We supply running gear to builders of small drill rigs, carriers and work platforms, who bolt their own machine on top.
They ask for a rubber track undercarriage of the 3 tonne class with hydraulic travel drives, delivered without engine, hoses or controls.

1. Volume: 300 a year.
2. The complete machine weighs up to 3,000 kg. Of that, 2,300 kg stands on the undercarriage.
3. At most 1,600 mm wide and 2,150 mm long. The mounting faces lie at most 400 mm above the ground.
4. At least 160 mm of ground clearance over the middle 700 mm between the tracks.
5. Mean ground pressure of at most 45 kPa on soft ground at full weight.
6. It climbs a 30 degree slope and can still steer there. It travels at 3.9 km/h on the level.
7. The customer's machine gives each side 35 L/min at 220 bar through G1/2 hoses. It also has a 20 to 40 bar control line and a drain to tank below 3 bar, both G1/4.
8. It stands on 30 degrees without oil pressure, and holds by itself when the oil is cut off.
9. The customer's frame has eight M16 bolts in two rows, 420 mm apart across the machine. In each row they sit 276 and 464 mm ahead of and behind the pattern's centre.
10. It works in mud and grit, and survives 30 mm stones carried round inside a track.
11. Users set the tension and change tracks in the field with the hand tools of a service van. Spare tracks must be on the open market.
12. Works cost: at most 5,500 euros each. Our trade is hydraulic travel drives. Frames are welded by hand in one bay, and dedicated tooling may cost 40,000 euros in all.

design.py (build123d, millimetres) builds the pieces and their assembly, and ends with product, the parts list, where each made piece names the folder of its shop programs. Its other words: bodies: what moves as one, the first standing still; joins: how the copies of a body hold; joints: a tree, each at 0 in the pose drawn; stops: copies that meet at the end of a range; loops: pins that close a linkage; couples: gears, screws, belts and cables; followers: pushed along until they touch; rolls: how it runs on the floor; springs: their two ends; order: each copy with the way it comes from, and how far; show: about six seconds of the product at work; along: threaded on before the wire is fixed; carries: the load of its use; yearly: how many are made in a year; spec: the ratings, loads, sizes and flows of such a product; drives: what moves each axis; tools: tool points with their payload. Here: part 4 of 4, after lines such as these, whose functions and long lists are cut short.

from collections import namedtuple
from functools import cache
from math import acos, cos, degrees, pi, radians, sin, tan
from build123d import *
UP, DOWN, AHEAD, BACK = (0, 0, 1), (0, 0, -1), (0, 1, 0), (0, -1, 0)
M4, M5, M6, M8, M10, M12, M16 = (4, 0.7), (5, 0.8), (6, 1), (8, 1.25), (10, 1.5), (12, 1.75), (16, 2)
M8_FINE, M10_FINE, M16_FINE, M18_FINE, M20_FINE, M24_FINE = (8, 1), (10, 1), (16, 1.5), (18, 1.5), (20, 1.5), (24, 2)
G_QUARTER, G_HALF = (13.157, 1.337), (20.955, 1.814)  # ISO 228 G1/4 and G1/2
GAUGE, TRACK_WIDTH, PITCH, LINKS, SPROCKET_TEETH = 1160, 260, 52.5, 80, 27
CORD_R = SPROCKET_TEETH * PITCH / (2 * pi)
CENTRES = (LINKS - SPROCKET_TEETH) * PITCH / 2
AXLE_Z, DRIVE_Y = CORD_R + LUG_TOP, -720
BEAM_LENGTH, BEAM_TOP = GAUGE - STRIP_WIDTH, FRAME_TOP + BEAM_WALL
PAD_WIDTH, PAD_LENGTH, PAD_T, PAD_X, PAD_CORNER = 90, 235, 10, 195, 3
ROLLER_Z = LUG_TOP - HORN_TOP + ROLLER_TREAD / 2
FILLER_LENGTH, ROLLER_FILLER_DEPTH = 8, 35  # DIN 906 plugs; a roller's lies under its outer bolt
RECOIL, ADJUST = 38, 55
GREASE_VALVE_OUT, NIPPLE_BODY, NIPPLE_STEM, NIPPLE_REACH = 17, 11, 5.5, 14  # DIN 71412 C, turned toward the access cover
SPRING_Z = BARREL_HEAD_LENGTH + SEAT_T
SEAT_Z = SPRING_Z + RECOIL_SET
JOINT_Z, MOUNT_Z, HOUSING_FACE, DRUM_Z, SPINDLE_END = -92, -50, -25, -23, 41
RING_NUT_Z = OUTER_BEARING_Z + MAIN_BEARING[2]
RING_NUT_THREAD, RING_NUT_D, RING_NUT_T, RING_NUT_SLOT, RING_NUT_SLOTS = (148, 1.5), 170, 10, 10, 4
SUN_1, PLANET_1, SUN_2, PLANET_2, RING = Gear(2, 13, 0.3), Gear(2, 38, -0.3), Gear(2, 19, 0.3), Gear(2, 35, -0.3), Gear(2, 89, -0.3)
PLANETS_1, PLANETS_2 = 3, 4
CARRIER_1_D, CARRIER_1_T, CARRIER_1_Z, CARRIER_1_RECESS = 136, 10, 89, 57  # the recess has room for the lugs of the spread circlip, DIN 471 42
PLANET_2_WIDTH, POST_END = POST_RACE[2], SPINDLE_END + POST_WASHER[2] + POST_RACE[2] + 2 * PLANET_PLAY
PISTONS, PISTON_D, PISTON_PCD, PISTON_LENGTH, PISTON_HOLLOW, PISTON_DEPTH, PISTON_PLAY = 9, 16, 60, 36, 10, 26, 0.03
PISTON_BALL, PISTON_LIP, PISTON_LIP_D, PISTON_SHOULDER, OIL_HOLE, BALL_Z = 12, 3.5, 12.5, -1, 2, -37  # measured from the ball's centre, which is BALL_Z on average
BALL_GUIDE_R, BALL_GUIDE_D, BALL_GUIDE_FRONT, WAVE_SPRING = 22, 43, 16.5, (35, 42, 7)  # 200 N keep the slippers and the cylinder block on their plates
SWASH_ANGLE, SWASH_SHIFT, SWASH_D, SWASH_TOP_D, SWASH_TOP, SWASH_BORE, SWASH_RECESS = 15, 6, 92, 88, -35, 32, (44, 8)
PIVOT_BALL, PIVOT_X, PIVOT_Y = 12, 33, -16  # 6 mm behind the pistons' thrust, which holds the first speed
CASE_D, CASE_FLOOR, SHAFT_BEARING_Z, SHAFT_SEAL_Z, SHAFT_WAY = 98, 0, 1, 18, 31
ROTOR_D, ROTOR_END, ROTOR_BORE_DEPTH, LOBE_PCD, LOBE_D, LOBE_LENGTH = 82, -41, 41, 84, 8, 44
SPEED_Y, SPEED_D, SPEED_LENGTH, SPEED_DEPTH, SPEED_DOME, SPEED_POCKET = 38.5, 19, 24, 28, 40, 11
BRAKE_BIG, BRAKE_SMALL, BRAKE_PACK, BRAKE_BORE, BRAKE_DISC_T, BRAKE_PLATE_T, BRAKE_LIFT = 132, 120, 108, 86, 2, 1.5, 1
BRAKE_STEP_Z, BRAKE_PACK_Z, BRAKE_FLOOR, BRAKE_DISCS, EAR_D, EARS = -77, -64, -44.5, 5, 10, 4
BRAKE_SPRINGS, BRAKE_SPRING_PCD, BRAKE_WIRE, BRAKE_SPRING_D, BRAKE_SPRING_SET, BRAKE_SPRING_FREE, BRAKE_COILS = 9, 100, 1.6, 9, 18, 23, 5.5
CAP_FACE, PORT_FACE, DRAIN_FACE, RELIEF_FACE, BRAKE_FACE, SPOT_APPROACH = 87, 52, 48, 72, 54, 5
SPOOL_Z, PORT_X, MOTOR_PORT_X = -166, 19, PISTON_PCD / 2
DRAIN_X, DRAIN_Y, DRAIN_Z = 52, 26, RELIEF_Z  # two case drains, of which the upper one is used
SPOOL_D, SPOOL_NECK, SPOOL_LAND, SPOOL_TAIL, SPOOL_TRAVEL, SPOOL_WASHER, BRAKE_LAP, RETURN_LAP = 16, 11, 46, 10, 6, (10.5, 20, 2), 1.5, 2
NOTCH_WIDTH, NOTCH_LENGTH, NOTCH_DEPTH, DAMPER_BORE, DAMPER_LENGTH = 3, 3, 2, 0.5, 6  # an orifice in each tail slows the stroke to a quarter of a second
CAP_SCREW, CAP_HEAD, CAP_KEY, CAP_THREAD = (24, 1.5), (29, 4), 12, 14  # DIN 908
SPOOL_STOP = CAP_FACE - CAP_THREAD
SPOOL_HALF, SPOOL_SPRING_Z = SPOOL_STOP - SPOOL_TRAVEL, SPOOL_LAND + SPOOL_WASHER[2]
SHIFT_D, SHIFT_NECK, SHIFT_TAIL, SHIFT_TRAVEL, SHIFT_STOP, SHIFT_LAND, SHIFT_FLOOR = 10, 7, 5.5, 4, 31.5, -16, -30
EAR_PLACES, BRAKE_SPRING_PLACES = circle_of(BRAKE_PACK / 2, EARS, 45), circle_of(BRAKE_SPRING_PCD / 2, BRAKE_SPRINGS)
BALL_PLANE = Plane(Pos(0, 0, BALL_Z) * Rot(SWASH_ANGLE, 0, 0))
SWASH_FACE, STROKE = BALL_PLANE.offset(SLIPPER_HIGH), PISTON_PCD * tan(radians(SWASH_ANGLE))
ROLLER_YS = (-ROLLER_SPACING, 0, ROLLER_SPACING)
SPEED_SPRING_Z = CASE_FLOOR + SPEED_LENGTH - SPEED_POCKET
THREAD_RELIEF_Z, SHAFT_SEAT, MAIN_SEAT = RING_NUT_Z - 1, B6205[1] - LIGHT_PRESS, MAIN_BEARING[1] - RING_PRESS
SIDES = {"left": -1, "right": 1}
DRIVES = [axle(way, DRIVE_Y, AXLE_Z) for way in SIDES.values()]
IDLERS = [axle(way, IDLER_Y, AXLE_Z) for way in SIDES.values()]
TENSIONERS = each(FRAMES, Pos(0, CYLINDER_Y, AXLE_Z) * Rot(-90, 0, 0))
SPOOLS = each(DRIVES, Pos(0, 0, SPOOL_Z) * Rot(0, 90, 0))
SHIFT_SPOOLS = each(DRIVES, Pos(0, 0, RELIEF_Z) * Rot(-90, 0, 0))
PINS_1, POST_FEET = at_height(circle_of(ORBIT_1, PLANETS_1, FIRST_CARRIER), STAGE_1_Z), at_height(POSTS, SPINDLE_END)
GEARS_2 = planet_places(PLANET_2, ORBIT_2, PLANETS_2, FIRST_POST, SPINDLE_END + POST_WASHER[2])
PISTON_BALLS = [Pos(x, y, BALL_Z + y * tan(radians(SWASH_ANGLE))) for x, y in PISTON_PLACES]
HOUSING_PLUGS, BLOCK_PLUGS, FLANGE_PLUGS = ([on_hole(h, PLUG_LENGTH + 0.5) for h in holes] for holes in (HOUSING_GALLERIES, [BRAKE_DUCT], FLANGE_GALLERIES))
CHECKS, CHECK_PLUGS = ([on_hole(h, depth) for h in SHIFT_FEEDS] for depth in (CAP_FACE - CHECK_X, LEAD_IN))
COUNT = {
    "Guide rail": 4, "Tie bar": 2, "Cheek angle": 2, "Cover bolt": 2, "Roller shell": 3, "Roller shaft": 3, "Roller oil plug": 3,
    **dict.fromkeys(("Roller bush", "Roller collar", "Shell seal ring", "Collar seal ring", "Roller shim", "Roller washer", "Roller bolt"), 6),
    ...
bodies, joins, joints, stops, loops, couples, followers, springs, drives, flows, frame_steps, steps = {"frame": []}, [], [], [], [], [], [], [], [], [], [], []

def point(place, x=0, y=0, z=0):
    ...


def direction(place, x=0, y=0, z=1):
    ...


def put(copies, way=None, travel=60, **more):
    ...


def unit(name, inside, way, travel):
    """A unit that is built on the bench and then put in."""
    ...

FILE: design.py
def describe(index, side, way):
    """Bodies, joins, joints and order of assembly of one side."""
    def one(name, k=0):
        return f"{name}-{index * COUNT.get(name, 1) + k + 1}"

    def every(*names):
        return [one(name, k) for name in names for k in range(COUNT.get(name, 1))]

    def join(kind, name, other):
        """Each copy of a piece with the copy of the other that carries it."""
        joins.extend([one(name, k), one(other, k * COUNT.get(other, 1) // COUNT.get(name, 1)), kind] for k in range(COUNT.get(name, 1)))

    def joint(name, kind, on, copies, at, axis, **more):
        bodies[f"{side} {name}"] = copies
        joints.append({"name": f"{side} {name}", "type": kind, "on": on if on == "frame" else f"{side} {on}", "moves": f"{side} {name}", "at": at, "axis": list(axis), **more})

    def stop(name, at, *between):
        stops.append({"joint": f"{side} {name}", "at": at, "between": list(between)})

    def couple(name, drive, between, **more):
        couples.append({"follows": f"{side} {name}", "drive": f"{side} {drive}", "between": between, **more})

    def spring(copy, base, start, end, body):
        springs.append({"copy": copy, "from": [base, start], "to": [f"{side} {body}", end]})

    drive, idler, tensioner, spool, shift = DRIVES[index], IDLERS[index], TENSIONERS[index], SPOOLS[index], SHIFT_SPOOLS[index]
    out, inward, forward = (way, 0, 0), (-way, 0, 0), (-1, 0, 0)
    tilted = drive * BALL_PLANE.location
    normal = direction(tilted)
    inner, outer, track = f"{side.title()} inner plate-1", f"{side.title()} outer plate-1", one("Track")
    inner_rails, outer_rails = (every("Guide rail")[:2], every("Guide rail")[2:])[::way]
    inner_angle, outer_angle = every("Cheek angle")[::way]
    motor_plate = "Motor plate-1" if way > 0 else "Left motor plate-1"

    # The frame is MAG welded in a jig, with 6 mm fillets; the beams are welded all round, with 4 mm fillets, and the rails on the side where the guide blocks slide.
    # The large plates' cut edges are broken by hand when the welds are dressed, before the frame is painted.
    joins.extend([copy, plate, "weld"] for copy in every("Top strip", "Cross strap", "End plate", "End rib", "Bulkhead", "Tie plate", "Fork diaphragm", "Tie bar") for plate in (inner, outer))
    joins.extend([copy, plate, "weld"] for plate, copies in ((inner, inner_rails + ["Cross beam-1", "Cross beam-2"]), (outer, outer_rails)) for copy in copies)
    joins.extend([one("Top strip"), beam, "weld"] for beam in ("Cross beam-1", "Cross beam-2"))
    joins.extend([one("End plate"), copy, "weld"] for copy in (*every("End rib", "Top strip", "Motor rim"), motor_plate, "Cross beam-1"))
    joins.append([one("Motor rim"), motor_plate, "weld"])
    for angle, rail, plate in ((inner_angle, inner_rails[0], inner), (outer_angle, outer_rails[0], outer)):
        joins.extend([*pair, "weld"] for pair in ((angle, plate), (angle, rail), (angle, one("Fork diaphragm")), (rail, one("Fork diaphragm"))))
    frame_steps.extend([
        *unit(f"{side} track frame", [
            put(inner), put(inner_rails, out), put(inner_angle, out), put(every("End rib", "Bulkhead", "Tie plate", "Fork diaphragm"), out, 220),
            *unit(f"{side} outer side", [put(outer), put(outer_rails, inward), put(outer_angle, inward)], out, 100),
            put(every("Top strip", "Cross strap"), UP), put(every("Tie bar"), DOWN, 80), put(one("End plate"), BACK),
            *unit(f"{side} motor bracket", [put(one("Motor rim")), put(motor_plate, out)], BACK, 60)], out, 100)])

    # Travel drive
    joint("drive", "hinge", "frame", every("Drum", "Sprocket", "Sprocket screw", "Gearbox cover", "Cover O-ring", "Cover circlip", "Oil plug", "Drum seal ring", "Main bearing outer ring", "Drum circlip"),
          point(drive), forward, after={f"{side} swash": 0})
    for k, place in enumerate(GEARS_2):
        needles = [one("Second needle bearing", 2 * k), one("Second needle bearing", 2 * k + 1)]
        joint(f"second planet {k + 1}", "hinge", "frame", [one("Second planet gear", k), *needles], point(drive * place, z=PLANET_2_WIDTH / 2), forward)
        couple(f"second planet {k + 1}", "drive", [one("Second planet gear", k), one("Drum")], ratio=RING.teeth / PLANET_2.teeth)
    joint("carrier", "hinge", "frame", every("Second sun gear", "Sun circlip", "Planet carrier", "First pin", "First thrust washer", "First thrust plate", "First plate screw"), point(drive, z=CARRIER_1_Z), forward)
    couple("carrier", "second planet 1", [one("Second sun gear"), one("Second planet gear")], ratio=-PLANET_2.teeth / SUN_2.teeth)
    # The first planets roll in the turning ring; their ratios are given against the carrier, which turns in step with it
    for k, place in enumerate(PINS_1):
        joint(f"first planet {k + 1}", "hinge", "carrier", [one("First planet gear", k), one("First needle bearing", k)], point(drive * place, z=7), forward)
        couple(f"first planet {k + 1}", "carrier", [one("First planet gear", k), one("Drum")], ratio=-(RING.teeth + SUN_2.teeth) / PLANET_1.teeth)
    joint("rotor", "hinge", "frame", every("Motor shaft", "First sun gear", "Shaft bearing inner ring", "Cylinder block", "Friction disc", "Wave spring"), point(drive), forward)
    couple("rotor", "first planet 1", [one("First sun gear"), one("First planet gear")], ratio=-PLANET_1.teeth / SUN_1.teeth - PLANET_1.teeth / (RING.teeth + SUN_2.teeth))
    joint("swash", "hinge", "frame", every("Swash plate"), point(drive, 0, PIVOT_Y, CASE_FLOOR), direction(drive, -1, 0, 0), range=[0, SWASH_SHIFT], holds_by="load")
    for at in (0, SWASH_SHIFT):
        stop("swash", at, one("Swash plate"), one("Motor housing"))
    # The wave spring presses the ball guide into the retainer, which centres on it and lays the slippers on the swash plate.
    joint("ball guide", "slide", "rotor", every("Ball guide"), point(tilted), out, range=[-1.5, 0.5])
    followers.append({"joint": f"{side} ball guide", "between": [one("Ball guide"), one("Retainer plate")], "toward": 1})
    spring(one("Wave spring"), f"{side} rotor", point(drive, z=ROTOR_END), point(drive, z=ROTOR_END + WAVE_SPRING[2]), "ball guide")
    joint("retainer", "turn-slide", "swash", every("Retainer plate"), point(tilted), direction(tilted, 0, 1, 0), about=normal)
    loops.append({"between": [f"{side} ball guide", f"{side} retainer"], "type": "slot", "at": point(tilted), "along": list(out), "axis": direction(tilted, 1, 0, 0)})
    for k, ball in enumerate(PISTON_BALLS):
        at, radial = point(drive * ball), direction(tilted, *(BALL_PLANE.to_local_coords(ball.position).normalized()))
        reach = [round(BALL_Z + end * (STROKE / 2 + 0.5) - ball.position.Z, 1) for end in (-1, 1)]
        joint(f"piston {k + 1}", "slide", "rotor", [one("Piston", k)], at, out, range=reach)
        if k:
            joint(f"slipper {k + 1}", "turn-slide", "retainer", [one("Slipper", k)], point(tilted), radial, about=normal)
        else:
            joint("slipper 1", "slide", "retainer", [one("Slipper")], at, radial, range=[-1.5, 0.5])
        loops.append({"between": [f"{side} slipper {k + 1}", f"{side} piston {k + 1}"], "type": "ball", "at": at})
    joint("speed piston", "slide", "frame", every("Speed piston"), point(drive, 0, SPEED_Y, CASE_FLOOR + 5), inward, range=[0, 6.5])
    followers.append({"joint": f"{side} speed piston", "between": [one("Speed piston"), one("Swash plate")], "toward": 1})
    spring(one("Speed spring"), "frame", point(drive, 0, SPEED_Y, CASE_FLOOR + SPEED_DEPTH), point(drive, 0, SPEED_Y, SPEED_SPRING_Z), "speed piston")
    brake_seals = every("Large brake backup ring", "Small brake backup ring", "Large brake O-ring", "Small brake O-ring")
    joint("brake", "slide", "frame", [one("Brake piston"), *brake_seals], point(drive, z=BRAKE_STEP_Z), inward, range=[0, BRAKE_LIFT])
    stop("brake", 0, one("Brake piston"), one("Brake plate", BRAKE_DISCS))
    stop("brake", BRAKE_LIFT, one("Brake piston"), one("Valve block"))
    for k, p in enumerate(BRAKE_SPRING_PLACES):
        spring(one("Brake spring", k), "frame", point(drive, *p, JOINT_Z), point(drive, *p, JOINT_Z + BRAKE_SPRING_SET), "brake")
    # Oil shifts the spool; the springs on its tails centre it through their washers.
    joint("spool", "slide", "frame", every("Counterbalance spool", "Damping orifice", "Spool spring"), point(spool), direction(spool), range=[-SPOOL_TRAVEL, SPOOL_TRAVEL], holds_by="load")
    for k, end in enumerate((1, -1)):
        stop("spool", end * SPOOL_TRAVEL, one("Counterbalance spool"), one("Spool cap", k))
        joint(f"spool washer {k + 1}", "slide", "frame", [one("Spool washer", k)], point(spool, z=end * SPOOL_SPRING_Z), direction(spool, z=end), range=[0, SPOOL_TRAVEL])
        stop(f"spool washer {k + 1}", 0, one("Spool washer", k), one("Valve block"))
        followers.append({"joint": f"{side} spool washer {k + 1}", "between": [one("Spool washer", k), one("Counterbalance spool")], "toward": -1})
        spring(one("Spool spring", k), "frame", point(spool, z=end * SPOOL_STOP), point(spool, z=end * SPOOL_SPRING_Z), f"spool washer {k + 1}")
    # Pilot oil moves the shift spool against its spring.
    joint("shift", "slide", "frame", every("Shift spool", "Shift spool plug"), point(shift), BACK, range=[0, SHIFT_TRAVEL])
    stop("shift", 0, one("Shift spool"), one("Shift stop screw"))
    stop("shift", SHIFT_TRAVEL, one("Shift spool"), one("Valve block"))
    spring(one("Shift spring"), "frame", point(shift, z=SHIFT_FLOOR), point(shift, z=SHIFT_LAND), "shift")
    # 29 cm3 at 220 bar through 43.6 give 4440 N m in theory and 85% of that at the sprocket; 35 L/min at 17 cm3 give 46 rpm, 3.9 km/h.
    # The torques are those of the first speed and the speed is that of the second
    drives.append({"joint": f"{side} drive", "by": [one("Motor housing"), one("Motor shaft")], "rated": 3000, "peak": 3770, "speed": 275, "brake": True})
    flows.append({"of": "hydraulic oil", "bar": 220, "in": point(drive, PISTON_PCD / 2, 0, JOINT_Z + 2), "out": point(drive, PORT_X, PORT_FACE - 15, SPOOL_Z),
                  "open": {f"{side} spool": SPOOL_TRAVEL}, "shut": {f"{side} spool": 0}})
    flows.append({"of": "hydraulic oil", "bar": 3, "in": point(drive, CASE_D / 2 - 2, 0, ROTOR_END + 4), "out": point(drive, DRAIN_X, DRAIN_Y + 4, DRAIN_Z)})
    for name, other in (
            ("Main bearing inner ring", "Motor housing"), ("Main bearing outer ring", "Drum"), ("Post race", "Motor housing"), ("First pin", "Planet carrier"),
            ("Second needle bearing", "Second planet gear"), ("First needle bearing", "First planet gear"), ("Shaft bearing inner ring", "Motor shaft"), ("Shaft bearing outer ring", "Motor housing"),
            ("Tail needle bearing", "Valve block"), ("Shaft seal", "Motor housing"), ("Valve plate pin", "Valve block"), ("Block dowel", "Motor housing"),
            ("Roller bush", "Roller shell"), ("Roller collar", "Roller shaft"), ("Idler bush", "Idler wheel"),
            ("Spring pin", "Guide block"), ("Nut pin", "Grease cylinder"), ("Rod wiper seal", "Grease cylinder"), ("Spring collar", "Grease cylinder"), ("Rod dowel", "Tension rod")):
        join("press", name, other)
    # A face seal's iron ring is drawn as one with the rubber ring whose squeeze holds it in its seat
    for name, other in (("Housing seal ring", "Motor housing"), ("Drum seal ring", "Drum"), ("Shell seal ring", "Roller shell"), ("Collar seal ring", "Roller collar"),
                        ("Idler seal ring", "Idler wheel"), ("Idler collar seal ring", "Idler collar")):
        join("press", name, other)
    # An expander plug or insert slips into its hole, and its ball or pin then spreads it into the wall
    for name, other in (("Gallery plug", "Motor housing"), ("Riser plug", "Motor housing"), ("Block plug", "Valve block"), ("Flange plug", "Valve block"), ("Brake restrictor", "Valve block"),
                        ("Shift riser plug", "Valve block"), ("Check valve", "Valve block")):
        join("press", name, other)
    join("glue", "Rating plate", "Valve block")

    for k, y in enumerate(ROLLER_YS):
        pair = lambda name: [one(name, 2 * k), one(name, 2 * k + 1)]
        joint(f"roller {k + 1}", "hinge", "frame", [one("Roller shell", k), *pair("Roller bush"), *pair("Shell seal ring")], [way * GAUGE / 2, y, ROLLER_Z], forward)
        couple(f"roller {k + 1}", "drive", [one("Roller shell", k), one("Sprocket")], belt=track)
        ends = list(zip((out, inward), pair("Roller bush"), pair("Shell seal ring"), pair("Roller collar"), pair("Collar seal ring"), pair("Roller washer"), pair("Roller bolt")))
        bench = [put(one("Roller shell", k)), put(ends[1][1], inward), put(ends[0][1], out), put(one("Roller shaft", k), out, 160)]
        for n, (end, _, shell_ring, collar, collar_ring, _, _) in enumerate(ends):
            bench += [put(shell_ring, end), *unit(f"{side} collar {2 * k + n + 1}", [put(collar), put(collar_ring, (-end[0], 0, 0), 20)], end, 60)]
        steps.extend(unit(f"{side} roller unit {k + 1}", bench + [put(one("Roller oil plug", k), out)], DOWN, 120))
        steps.append(put(pair("Roller shim"), DOWN))
        steps.extend(put(copy, end, 45) for end, *_, washer, bolt in ends for copy in (washer, bolt))
    # Grease shut in behind its valve holds the adjuster; the rails leave it 40 mm more for a track that has stretched
    joint("adjuster", "slide", "frame", every("Grease cylinder", "Spring collar", "Castle nut", "Nut pin", "Rod wiper seal"), point(tensioner, z=40), AHEAD, range=[-ADJUST, 0], holds_by="load")
    stop("adjuster", -ADJUST, one("Grease cylinder"), one("Tension rod"))
    stop("adjuster", 0, one("Idler wheel"), track)
    sliding = every("Yoke", "Spring seat", "Guide block", "Spring pin", "Yoke screw", "Idler shaft", "Idler oil plug", "Idler collar", "Idler collar seal ring", "Idler O-ring")
    joint("recoil", "slide", "adjuster", sliding, point(tensioner, z=SEAT_Z), AHEAD, range=[-RECOIL, 0])
    stop("recoil", -RECOIL, one("Spring seat"), one("Grease cylinder"))
    stop("recoil", 0, one("Yoke"), one("Castle nut"))
    spring(one("Recoil spring"), f"{side} adjuster", point(tensioner, z=SPRING_Z), point(tensioner, z=SEAT_Z), "recoil")
    joint("idler", "hinge", "recoil", every("Idler wheel", "Idler bush", "Idler seal ring"), point(idler), forward)
    couple("idler", "drive", [one("Idler wheel"), one("Sprocket")], belt=track)

    def plugged(name, places, travel=40):
        return [put(one(name, k), direction(drive * place), travel) for k, place in enumerate(places)]

    def planet_set(stage, count):
        def needles(k):
            cups = every(f"{stage} needle bearing")
            return [put(cup, end, 45) for cup, end in zip(reversed(cups[k * len(cups) // count:(k + 1) * len(cups) // count]), (out, inward))]

        return [step for k in range(count) for step in unit(f"{side} {stage} planet {k + 1}", [put(one(f"{stage} planet gear", k)), *needles(k)], out, 110)]

    def bearing(name, k=0):
        return [one(f"{name} bearing inner ring", k), one(f"{name} bearing outer ring", k)]

    valve_block = [
        put(one("Valve block")), *plugged("Check valve", CHECKS, 90), *plugged("Check plug", CHECK_PLUGS), *plugged("Block plug", BLOCK_PLUGS), *plugged("Flange plug", FLANGE_PLUGS),
        put(every("Brake restrictor", "Shift riser plug"), out, 20),
        *unit(f"{side} spool unit", [put(one("Counterbalance spool")), *[put(one("Damping orifice", k), direction(spool, z=end), 10) for k, end in enumerate((1, -1))]], direction(spool), 160),
        *[put(one(name, k), direction(spool, z=end), 60) for k, end in enumerate((1, -1)) for name in ("Spool washer", "Spool spring", "Spool cap")],
        put(one("Shift spring"), AHEAD, 130), *unit(f"{side} shift unit", [put(one("Shift spool")), put(one("Shift spool plug"), AHEAD, 10)], AHEAD, 130), put(one("Shift stop screw"), AHEAD, 70),
        put(every("Relief valve"), BACK, 80), put(one("Rating plate"), inward, 10),
        put(every("Tail needle bearing", "Valve plate pin"), out, 20), put(one("Valve plate"), out, 20)]  # grease sticks the plate to the block, on its bearing and pin
    pistons = [put(one("Retainer plate")), put(every("Slipper"), normal, 30), put(every("Piston"), inward, 30)]
    # The motor is built with the housing's open end up; the gripper holds the retainer to the cylinder block as they go in.
    motor = [
        put(one("Motor housing")), *plugged("Gallery plug", HOUSING_PLUGS), put(one("Riser plug"), out), put(every("Shaft seal", "Block dowel"), inward, 130),
        *unit(f"{side} shaft unit", [put(one("Motor shaft")), put(bearing("Shaft"), out, 50)], inward, 150),
        put(every("Speed spring", "Pivot ball"), inward, 130), put(one("Speed piston"), inward, 130), put(one("Swash plate"), inward, 130),
        *unit(f"{side} rotating group", [put(one("Cylinder block")), put(one("Wave spring"), out, 30), put(one("Ball guide"), out, 30), *unit(f"{side} piston set", pistons, out, 60)], inward, 100),
        put(one("Brake plate"), inward), *[step for k in range(BRAKE_DISCS) for step in (put(one("Friction disc", k), inward), put(one("Brake plate", k + 1), inward))],
        *unit(f"{side} brake unit", [put(one("Brake piston")), put(brake_seals, in_place="opened")], inward, 60),
        put(every("Brake spring", "Block O-ring", "Gallery O-ring"), inward, 30), *unit(f"{side} valve unit", valve_block, inward, 40), put(every("Block screw"), inward, 50),
        put(every("Working port plug", "Pilot port plug"), AHEAD, 20)]
    drum = [
        put(one("Drum")), put(bearing("Main", 1), inward, 70), put(one("Drum circlip"), in_place="opened"), put(one("Bearing spacer"), inward), put(bearing("Main"), inward), put(one("Drum seal ring"), inward)]
    gearbox = [
        put(one("Housing seal ring"), out, 130), *unit(f"{side} drum unit", drum, out, 130), put(one("Ring nut"), out, 120), put(every("Nut set screw"), out, 120),
        put(every("Second thrust washer"), out, 110), put(every("Post race"), out, 110), *planet_set("Second", PLANETS_2), put(one("Second thrust plate"), out), put(every("Second plate screw"), out, 70),
        *unit(f"{side} first stage", [
            put(one("Planet carrier")), put(every("First pin"), out, 30), put(one("Second sun gear"), inward, 30), put(one("Sun circlip"), in_place="opened"), put(every("First thrust washer"), out, 30),
            *planet_set("First", PLANETS_1), put(one("First thrust plate"), out, 20), put(every("First plate screw"), out, 20)], out, 110),
        put(one("First sun gear"), out, 130), *unit(f"{side} cover unit", [put(one("Gearbox cover")), put(one("Cover O-ring"), in_place="opened")], out, 30),
        put(one("Cover circlip"), in_place="opened"), put(every("Oil plug"), out, 20)]
    steps.extend([*unit(f"{side} travel drive", motor + gearbox, out, 300), put(every("Motor screw"), path=[[-way * 165, 0, 0], [0, -450, 0]]), put(one("Sprocket"), out, 160), put(every("Sprocket screw"), out, 170)])
    shaft = [put(one("Idler shaft")), put(every("Idler O-ring"), in_place="opened")]
    wheel = [put(one("Idler wheel")), put(one("Idler bush", 1), inward), put(one("Idler bush"), out), *unit(f"{side} idler shaft unit", shaft, out, 150)]
    for k, end in enumerate((out, inward)):
        collar = [put(one("Idler collar", k)), put(one("Idler collar seal ring", k), (-end[0], 0, 0), 20)]
        wheel += [put(one("Idler seal ring", k), end, 70), *unit(f"{side} idler collar {k + 1}", collar, end, 60), put(one("Guide block", k), end)]
    wheel += [put(one("Idler oil plug"), out), put(every("Spring pin"), UP, 70)]
    rod = [put(one("Tension rod")), put(one("Rod dowel"), BACK, 40), put(one("Backup ring"), in_place="opened"), put(one("Rod O-ring"), in_place="opened"),
           *[put(one(name), BACK, 20) for name in ("Copper washer", "Grease valve", "Grease nipple")]]
    steps.extend([
        *unit(f"{side} tensioner", [
            put(one("Grease cylinder")), put(one("Rod wiper seal"), BACK, 20), *[put(one(name), AHEAD, 430) for name in ("Spring collar", "Recoil spring", "Spring seat", "Yoke", "Castle nut")],
            put(one("Nut pin"), UP, 90), *unit(f"{side} rod unit", rod, BACK, 110), *unit(f"{side} idler unit", wheel, AHEAD, 250),
            put(every("Yoke screw")[:2], out, 45), put(every("Yoke screw")[2:], inward, 45)], AHEAD, 910),
        put(one("Rod circlip"), in_place="opened"),
        put(track, in_place="wound"),  # it is endless, and is levered on while the idler is drawn back
        put(one("Access cover"), out, 40), put(every("Cover bolt"), out, 40)])


for side_index, (side_name, side_way) in enumerate(SIDES.items()):
    describe(side_index, side_name, side_way)
joins += [[f"Pad-{k + 1}", f"Cross beam-{k // 2 + 1}", "weld"] for k in range(4)]

BLACK, RED, BRIGHT, DARK = "#17181d paint", "#963b26 paint", "steel", "blackened steel"
S355, C45, CRMO, CASE, IRON, BRONZE, WIRE = "structural steel S355", "steel C45", "alloy steel 42CrMo4", "case-hardening steel 16MnCr5", "ductile iron", "phosphor bronze", "spring steel"


def made(material, finish, *names, **more):
    return {name: {"folder": name.lower().replace(" ", "_"), "material": material, "finish": finish, **more} for name in names}


def bought(what, *names, **more):
    return {name: {"bought": what, **more} for name in names}


def driven(angle, swash):
    return {"left drive": angle, "right drive": angle, "left swash": swash, "right swash": swash, "roll": round(radians(angle) * CORD_R)}


def stem(thread, length):
    return [{"male": True, "d": thread[0], "pitch": thread[1], "from": [0, 0, 0], "to": [0, 0, -length]}]


STEEL, NITRILE = {"material": "steel", "finish": BRIGHT}, {"material": "rubber NBR", "finish": "black rubber"}
PTFE = {"material": "PTFE", "finish": "white plastic", "flexible": True}
NUT_THREAD = {"d": RING_NUT_THREAD[0], "pitch": RING_NUT_THREAD[1]}
CLIP, PLATED = {"material": WIRE, "finish": DARK, "flexible": True}, {"material": "steel", "finish": "zinc steel"}

# Supply: all of it comes from the host machine, whose hoses are not delivered; the ports are plugged, and there is nothing electric.
#   working lines A and B, G1/2, each drive: 35 L/min at 220 bar, through a cartridge's check to the valve plate and back over the spool; the cartridges relieve a stop
#   brake: fed by the spool from the line under pressure, bled into the case through its restrictor; the host's emergency stop cuts the oil, and the springs apply it
#   second speed, G1/4 between the drains: 20 to 40 bar of pilot oil move the shift spool, which sends the higher motor line's pressure to the speed piston
#   case drain, G1/4, the upper of two: to the tank, under 3 bar. All four hoses leave the block's front face side by side, 35 mm or more apart
product = {
    "name": "Rubber track undercarriage, 3 t",
    "yearly": 300,
    "pieces": {
        **made(S355, BLACK, "Left outer plate", "Left inner plate", "Right inner plate", "Right outer plate", "Top strip", "Cross strap", "End plate", "End rib", "Motor plate", "Left motor plate",
               "Motor rim", "Bulkhead", "Guide rail", "Tie bar", "Tie plate", "Fork diaphragm", "Cheek angle", "Cross beam", "Pad", "Access cover", "Guide block", "Yoke", "Spring collar"),
        **made(C45, BLACK, "Roller shell", "Roller collar", "Idler collar", "Spring seat", "Grease cylinder"),
        **made(C45, BRIGHT, "Roller shaft", "Idler shaft", "First thrust plate", "Second thrust plate", "Bearing spacer"),
        **made(WIRE, BRIGHT, "Brake plate"),
        **made(C45, "chrome", "Tension rod"),
        **made(C45, RED, "Gearbox cover"),
        **made(CRMO, BLACK, "Sprocket", "Idler wheel"),
        **made(CRMO, RED, "Drum"),
        **made(CRMO, BRIGHT, "Planet carrier", "Motor shaft", "Swash plate", "Retainer plate"),
        **made(CASE, BRIGHT, "First sun gear", "Second sun gear", "First planet gear", "Second planet gear", "First pin", "Counterbalance spool", "Shift spool", "Speed piston", "Valve plate"),
        **made(CASE, BRIGHT, "Piston", set=True),
        **made(IRON, RED, "Valve block"),
        **made(IRON, RED, "Motor housing", threads=[{"male": True, **NUT_THREAD, "from": [0, 0, SPINDLE_END], "to": [0, 0, THREAD_RELIEF_Z + 3]}]),
        **made(C45, BRIGHT, "Ring nut", threads=[{"male": False, **NUT_THREAD, "from": [0, 0, RING_NUT_Z], "to": [0, 0, RING_NUT_Z + RING_NUT_T]}]),
        **made(IRON, BRIGHT, "Cylinder block", "Brake piston"),
        **made(BRONZE, "bronze", "Roller bush", "Idler bush", "Slipper", "Ball guide"),
        **made(WIRE, BLACK, "Recoil spring"),
        **made(WIRE, DARK, "Brake spring", "Spool spring", "Speed spring", "Shift spring"),
        **bought("rubber track 260 x 52.5 x 80 with forged core bars and steel cords", "Track", material="rubber NR", finish="#41444e rubber", grams=95000),
        **bought("floating face seal 52 x 68 x 19", "Shell seal ring", "Collar seal ring", **STEEL, grams=45),
        **bought("floating face seal 58 x 74 x 19", "Idler seal ring", "Idler collar seal ring", **STEEL, grams=50),
        **bought("floating face seal 166 x 196 x 20", "Housing seal ring", "Drum seal ring", **STEEL, grams=290),
        **bought("angular contact ball bearing 71830, 150 x 190 x 20", "Main bearing inner ring", **STEEL, grams=440),
        **bought("angular contact ball bearing 71830, 150 x 190 x 20", "Main bearing outer ring", **STEEL, grams=660),
        **bought("BEARING 6205", "Shaft bearing inner ring", "Shaft bearing outer ring"),
        **bought("needle roller bearing NK20/16, 20 x 28 x 16", "Tail needle bearing", **STEEL, grams=27),
        **bought("drawn cup needle bearing HK2512, 25 x 32 x 12", "First needle bearing", **STEEL, grams=21),
        **bought("drawn cup needle bearing HK4020, 40 x 47 x 20", "Second needle bearing", **STEEL, grams=54),
        **bought("hardened inner race IR 35 x 40 x 40", "Post race", **STEEL),
        **bought("hardened thrust washer AS2542, 25 x 42 x 1", "First thrust washer", **STEEL),
        **bought("hardened thrust washer TRB-2435, 38.1 x 55.6 x 1.6", "Second thrust washer", **STEEL),
        **bought("wet friction disc 106 x 84 x 2, steel core with grooved sintered linings", "Friction disc", material="steel", finish="bronze"),
        **bought("crest-to-crest wave spring 35 x 42, 14 free, 200 N at 7", "Wave spring", material=WIRE, finish=DARK, grams=9),
        **bought("shim washer for M16, 17 x 50 x 0.5", "Roller shim", **STEEL),
        **bought("washer ISO 7089 10, 10.5 x 20 x 2, 300 HV", "Spool washer", **STEEL),
        **bought("BALL 12", "Pivot ball"),
        **bought("pressure shaft seal 25 x 40 x 7, short lip, 10 bar", "Shaft seal", material="rubber FKM", finish="black rubber"),
        **bought("wiper seal 40 x 48 x 6", "Rod wiper seal", **NITRILE),
        **bought("split backup ring 35.2 x 40 x 1.4", "Backup ring", **PTFE),
        **bought("split backup ring 126.8 x 132 x 1.4", "Large brake backup ring", **PTFE),
        **bought("split backup ring 114.8 x 120 x 1.4", "Small brake backup ring", **PTFE),
        # O-rings are 90 Shore, for the line pressure.
        **{name: {"bought": f"ORING {size}", **NITRILE} for name, size in (
            ("Rod O-ring", "35x3"), ("Cover O-ring", "185x3"), ("Large brake O-ring", "126.5x3"), ("Small brake O-ring", "114.5x3"), ("Block O-ring", "139x2"), ("Gallery O-ring", "6x2"),
            ("Idler O-ring", "33x2"))},
        **{name: {"bought": f"circlip {size}", **CLIP} for name, size in (
            ("Drum circlip", "for a 190 bore, 5 x 3"), ("Rod circlip", "DIN 471 30"), ("Sun circlip", "DIN 471 42"))},
        **bought("circlip for a 190 bore, 5 x 3", "Cover circlip", **{**CLIP, "finish": RED}),
        **bought("expander plug 8 x 6", "Block plug", **STEEL),
        **bought("expander plug 5 x 6", "Shift riser plug", **STEEL),
        **bought("press-in check valve 8 x 10, 280 bar", "Check valve", **STEEL),
        **bought("taper screw plug DIN 906 M10 x 1", "Roller oil plug", "Check plug", **PLATED, threads=stem(M10_FINE, FILLER_LENGTH)),
        **bought("orifice screw M6 x 6 with a 0.5 mm bore", "Damping orifice", **STEEL, threads=stem(M6, DAMPER_LENGTH)),
        **bought("taper screw plug DIN 906 M8 x 1", "Idler oil plug", **PLATED, threads=stem(M8_FINE, FILLER_LENGTH)),
        **bought("hollow set screw G1/4 x 8 with dog point", "Shift stop screw", material="steel", finish=DARK, threads=stem(G_QUARTER, 4)),
        **bought("expander plug 7 x 6", "Riser plug", "Flange plug", **STEEL),
        **bought("expander plug 8 x 6 with a 0.5 mm orifice", "Brake restrictor", **STEEL),
        **bought("expander plug 6 x 6", "Gallery plug", **STEEL),
        **bought("spring pin ISO 8752 10 x 60", "Spring pin", material=WIRE, finish=DARK),
        **bought("spring pin DIN 1481 5 x 36", "Nut pin", material=WIRE, finish=DARK),
        **bought("castle nut DIN 935 M24 x 2", "Castle nut", **PLATED, threads=[{"male": False, "d": M24_FINE[0], "pitch": M24_FINE[1], "from": [0, 0, 0], "to": [0, 0, 19]}]),
        **bought("sealing washer DIN 7603 16 x 22", "Copper washer", material="copper", finish="copper"),
        **bought("track adjuster grease valve M16 x 1.5, tapped M10 x 1", "Grease valve", **PLATED, threads=[
            *stem(M16_FINE, 12), {"male": False, "d": M10_FINE[0], "pitch": M10_FINE[1], "from": [0, 0, GREASE_VALVE_OUT], "to": [0, 0, GREASE_VALVE_OUT - 8]}]),
        **bought("grease nipple DIN 71412 C M10 x 1, 90 degrees", "Grease nipple", **PLATED, threads=stem(M10_FINE, NIPPLE_STEM)),
        **bought("relief valve cartridge M20 x 1.5 with free-flow check, 220 bar, 40 L/min", "Relief valve", material="steel", finish=RED, threads=stem(M20_FINE, 14)),
        **bought("screw plug DIN 908 M24 x 1.5 with seal", "Spool cap", material="steel", finish=RED, threads=stem(CAP_SCREW, CAP_THREAD)),
        **bought("screw plug M18 x 1.5 with seal", "Oil plug", **PLATED, threads=stem(M18_FINE, 10)),
        **bought("hexagon head screw plug G1/2 with collar and seal", "Working port plug", **PLATED, threads=stem(G_HALF, 12)),
        **bought("screw plug G1/4 with seal", "Pilot port plug", **PLATED, threads=stem(G_QUARTER, 8)),
        **bought("self-adhesive rating plate 70 x 28", "Rating plate", material="aluminium", finish="aluminium"),
        # All screws are class 10.9 and go in with medium threadlocker.
        **bought("ISO4017 M8x12", "Cover bolt", finish=DARK),
        **bought("ISO7089 M16", "Roller washer", finish=DARK),
        **bought("ISO4762 M16x35", "Roller bolt", "Yoke screw", finish=DARK),
        **bought("ISO4762 M12x40", "Motor screw", finish=DARK),
        **bought("ISO4762 M12x30", "Sprocket screw", finish=DARK),
        **bought("ISO4762 M10x35", "Block screw", finish=RED),
        **bought("ISO4026 M5x10", "Nut set screw", finish=DARK),
        **bought("ISO4026 M4x5", "Shift spool plug", finish=DARK),
        **bought("ISO10642 M5x12", "First plate screw", "Second plate screw", finish=DARK),
        **bought("ISO2338 8x16", "Block dowel", "Rod dowel"),
        **bought("ISO2338 3x10", "Valve plate pin")},
    "bodies": bodies,
    "joins": joins,
    "joints": joints,
    "stops": stops,
    "loops": loops,
    "couples": couples,
    "followers": followers,
    "springs": springs,
    "drives": drives,
    "rolls": {"along": list(AHEAD), "wheels": []},  # no wheel touches the floor: it runs on its tracks, at the speed of their cords
    "tools": [{"on": "Pad-1", "at": [0, 0, BEAM_TOP + PAD_T], "payload_kg": 2300}],  # the load stands on all four pads
    "carries": [{"on": [f"Pad-{k + 1}" for k in range(4)], "newtons": 22600}],
    "order": [put(["Cross beam-1", "Cross beam-2"]), put([f"Pad-{k + 1}" for k in range(4)], UP), *frame_steps, *steps],
    "show": [
        {"move": {"left brake": BRAKE_LIFT, "right brake": BRAKE_LIFT, "left spool": SPOOL_TRAVEL, "right spool": -SPOOL_TRAVEL}, "seconds": 0.3},
        {"move": driven(240, 0), "seconds": 2.2},
        {"move": {"left recoil": -RECOIL / 2, "right recoil": -RECOIL / 2}, "seconds": 0.4},
        {"move": {"left recoil": 0, "right recoil": 0}, "seconds": 0.4},
        {"move": {"left shift": SHIFT_TRAVEL, "right shift": SHIFT_TRAVEL, "left swash": SWASH_SHIFT, "right swash": SWASH_SHIFT, "left spool": -SPOOL_TRAVEL, "right spool": SPOOL_TRAVEL}, "seconds": 0.3},
        {"move": driven(-80, SWASH_SHIFT), "seconds": 1.8},
        {"move": {f"{side} {name}": 0 for side in SIDES for name in ("shift", "swash", "spool", "brake")}, "seconds": 0.4}],
    "spec": {"size": [GAUGE + TRACK_WIDTH, CENTRES + 2 * AXLE_Z, 2 * AXLE_Z], "grams": 744000, "flows": flows}}
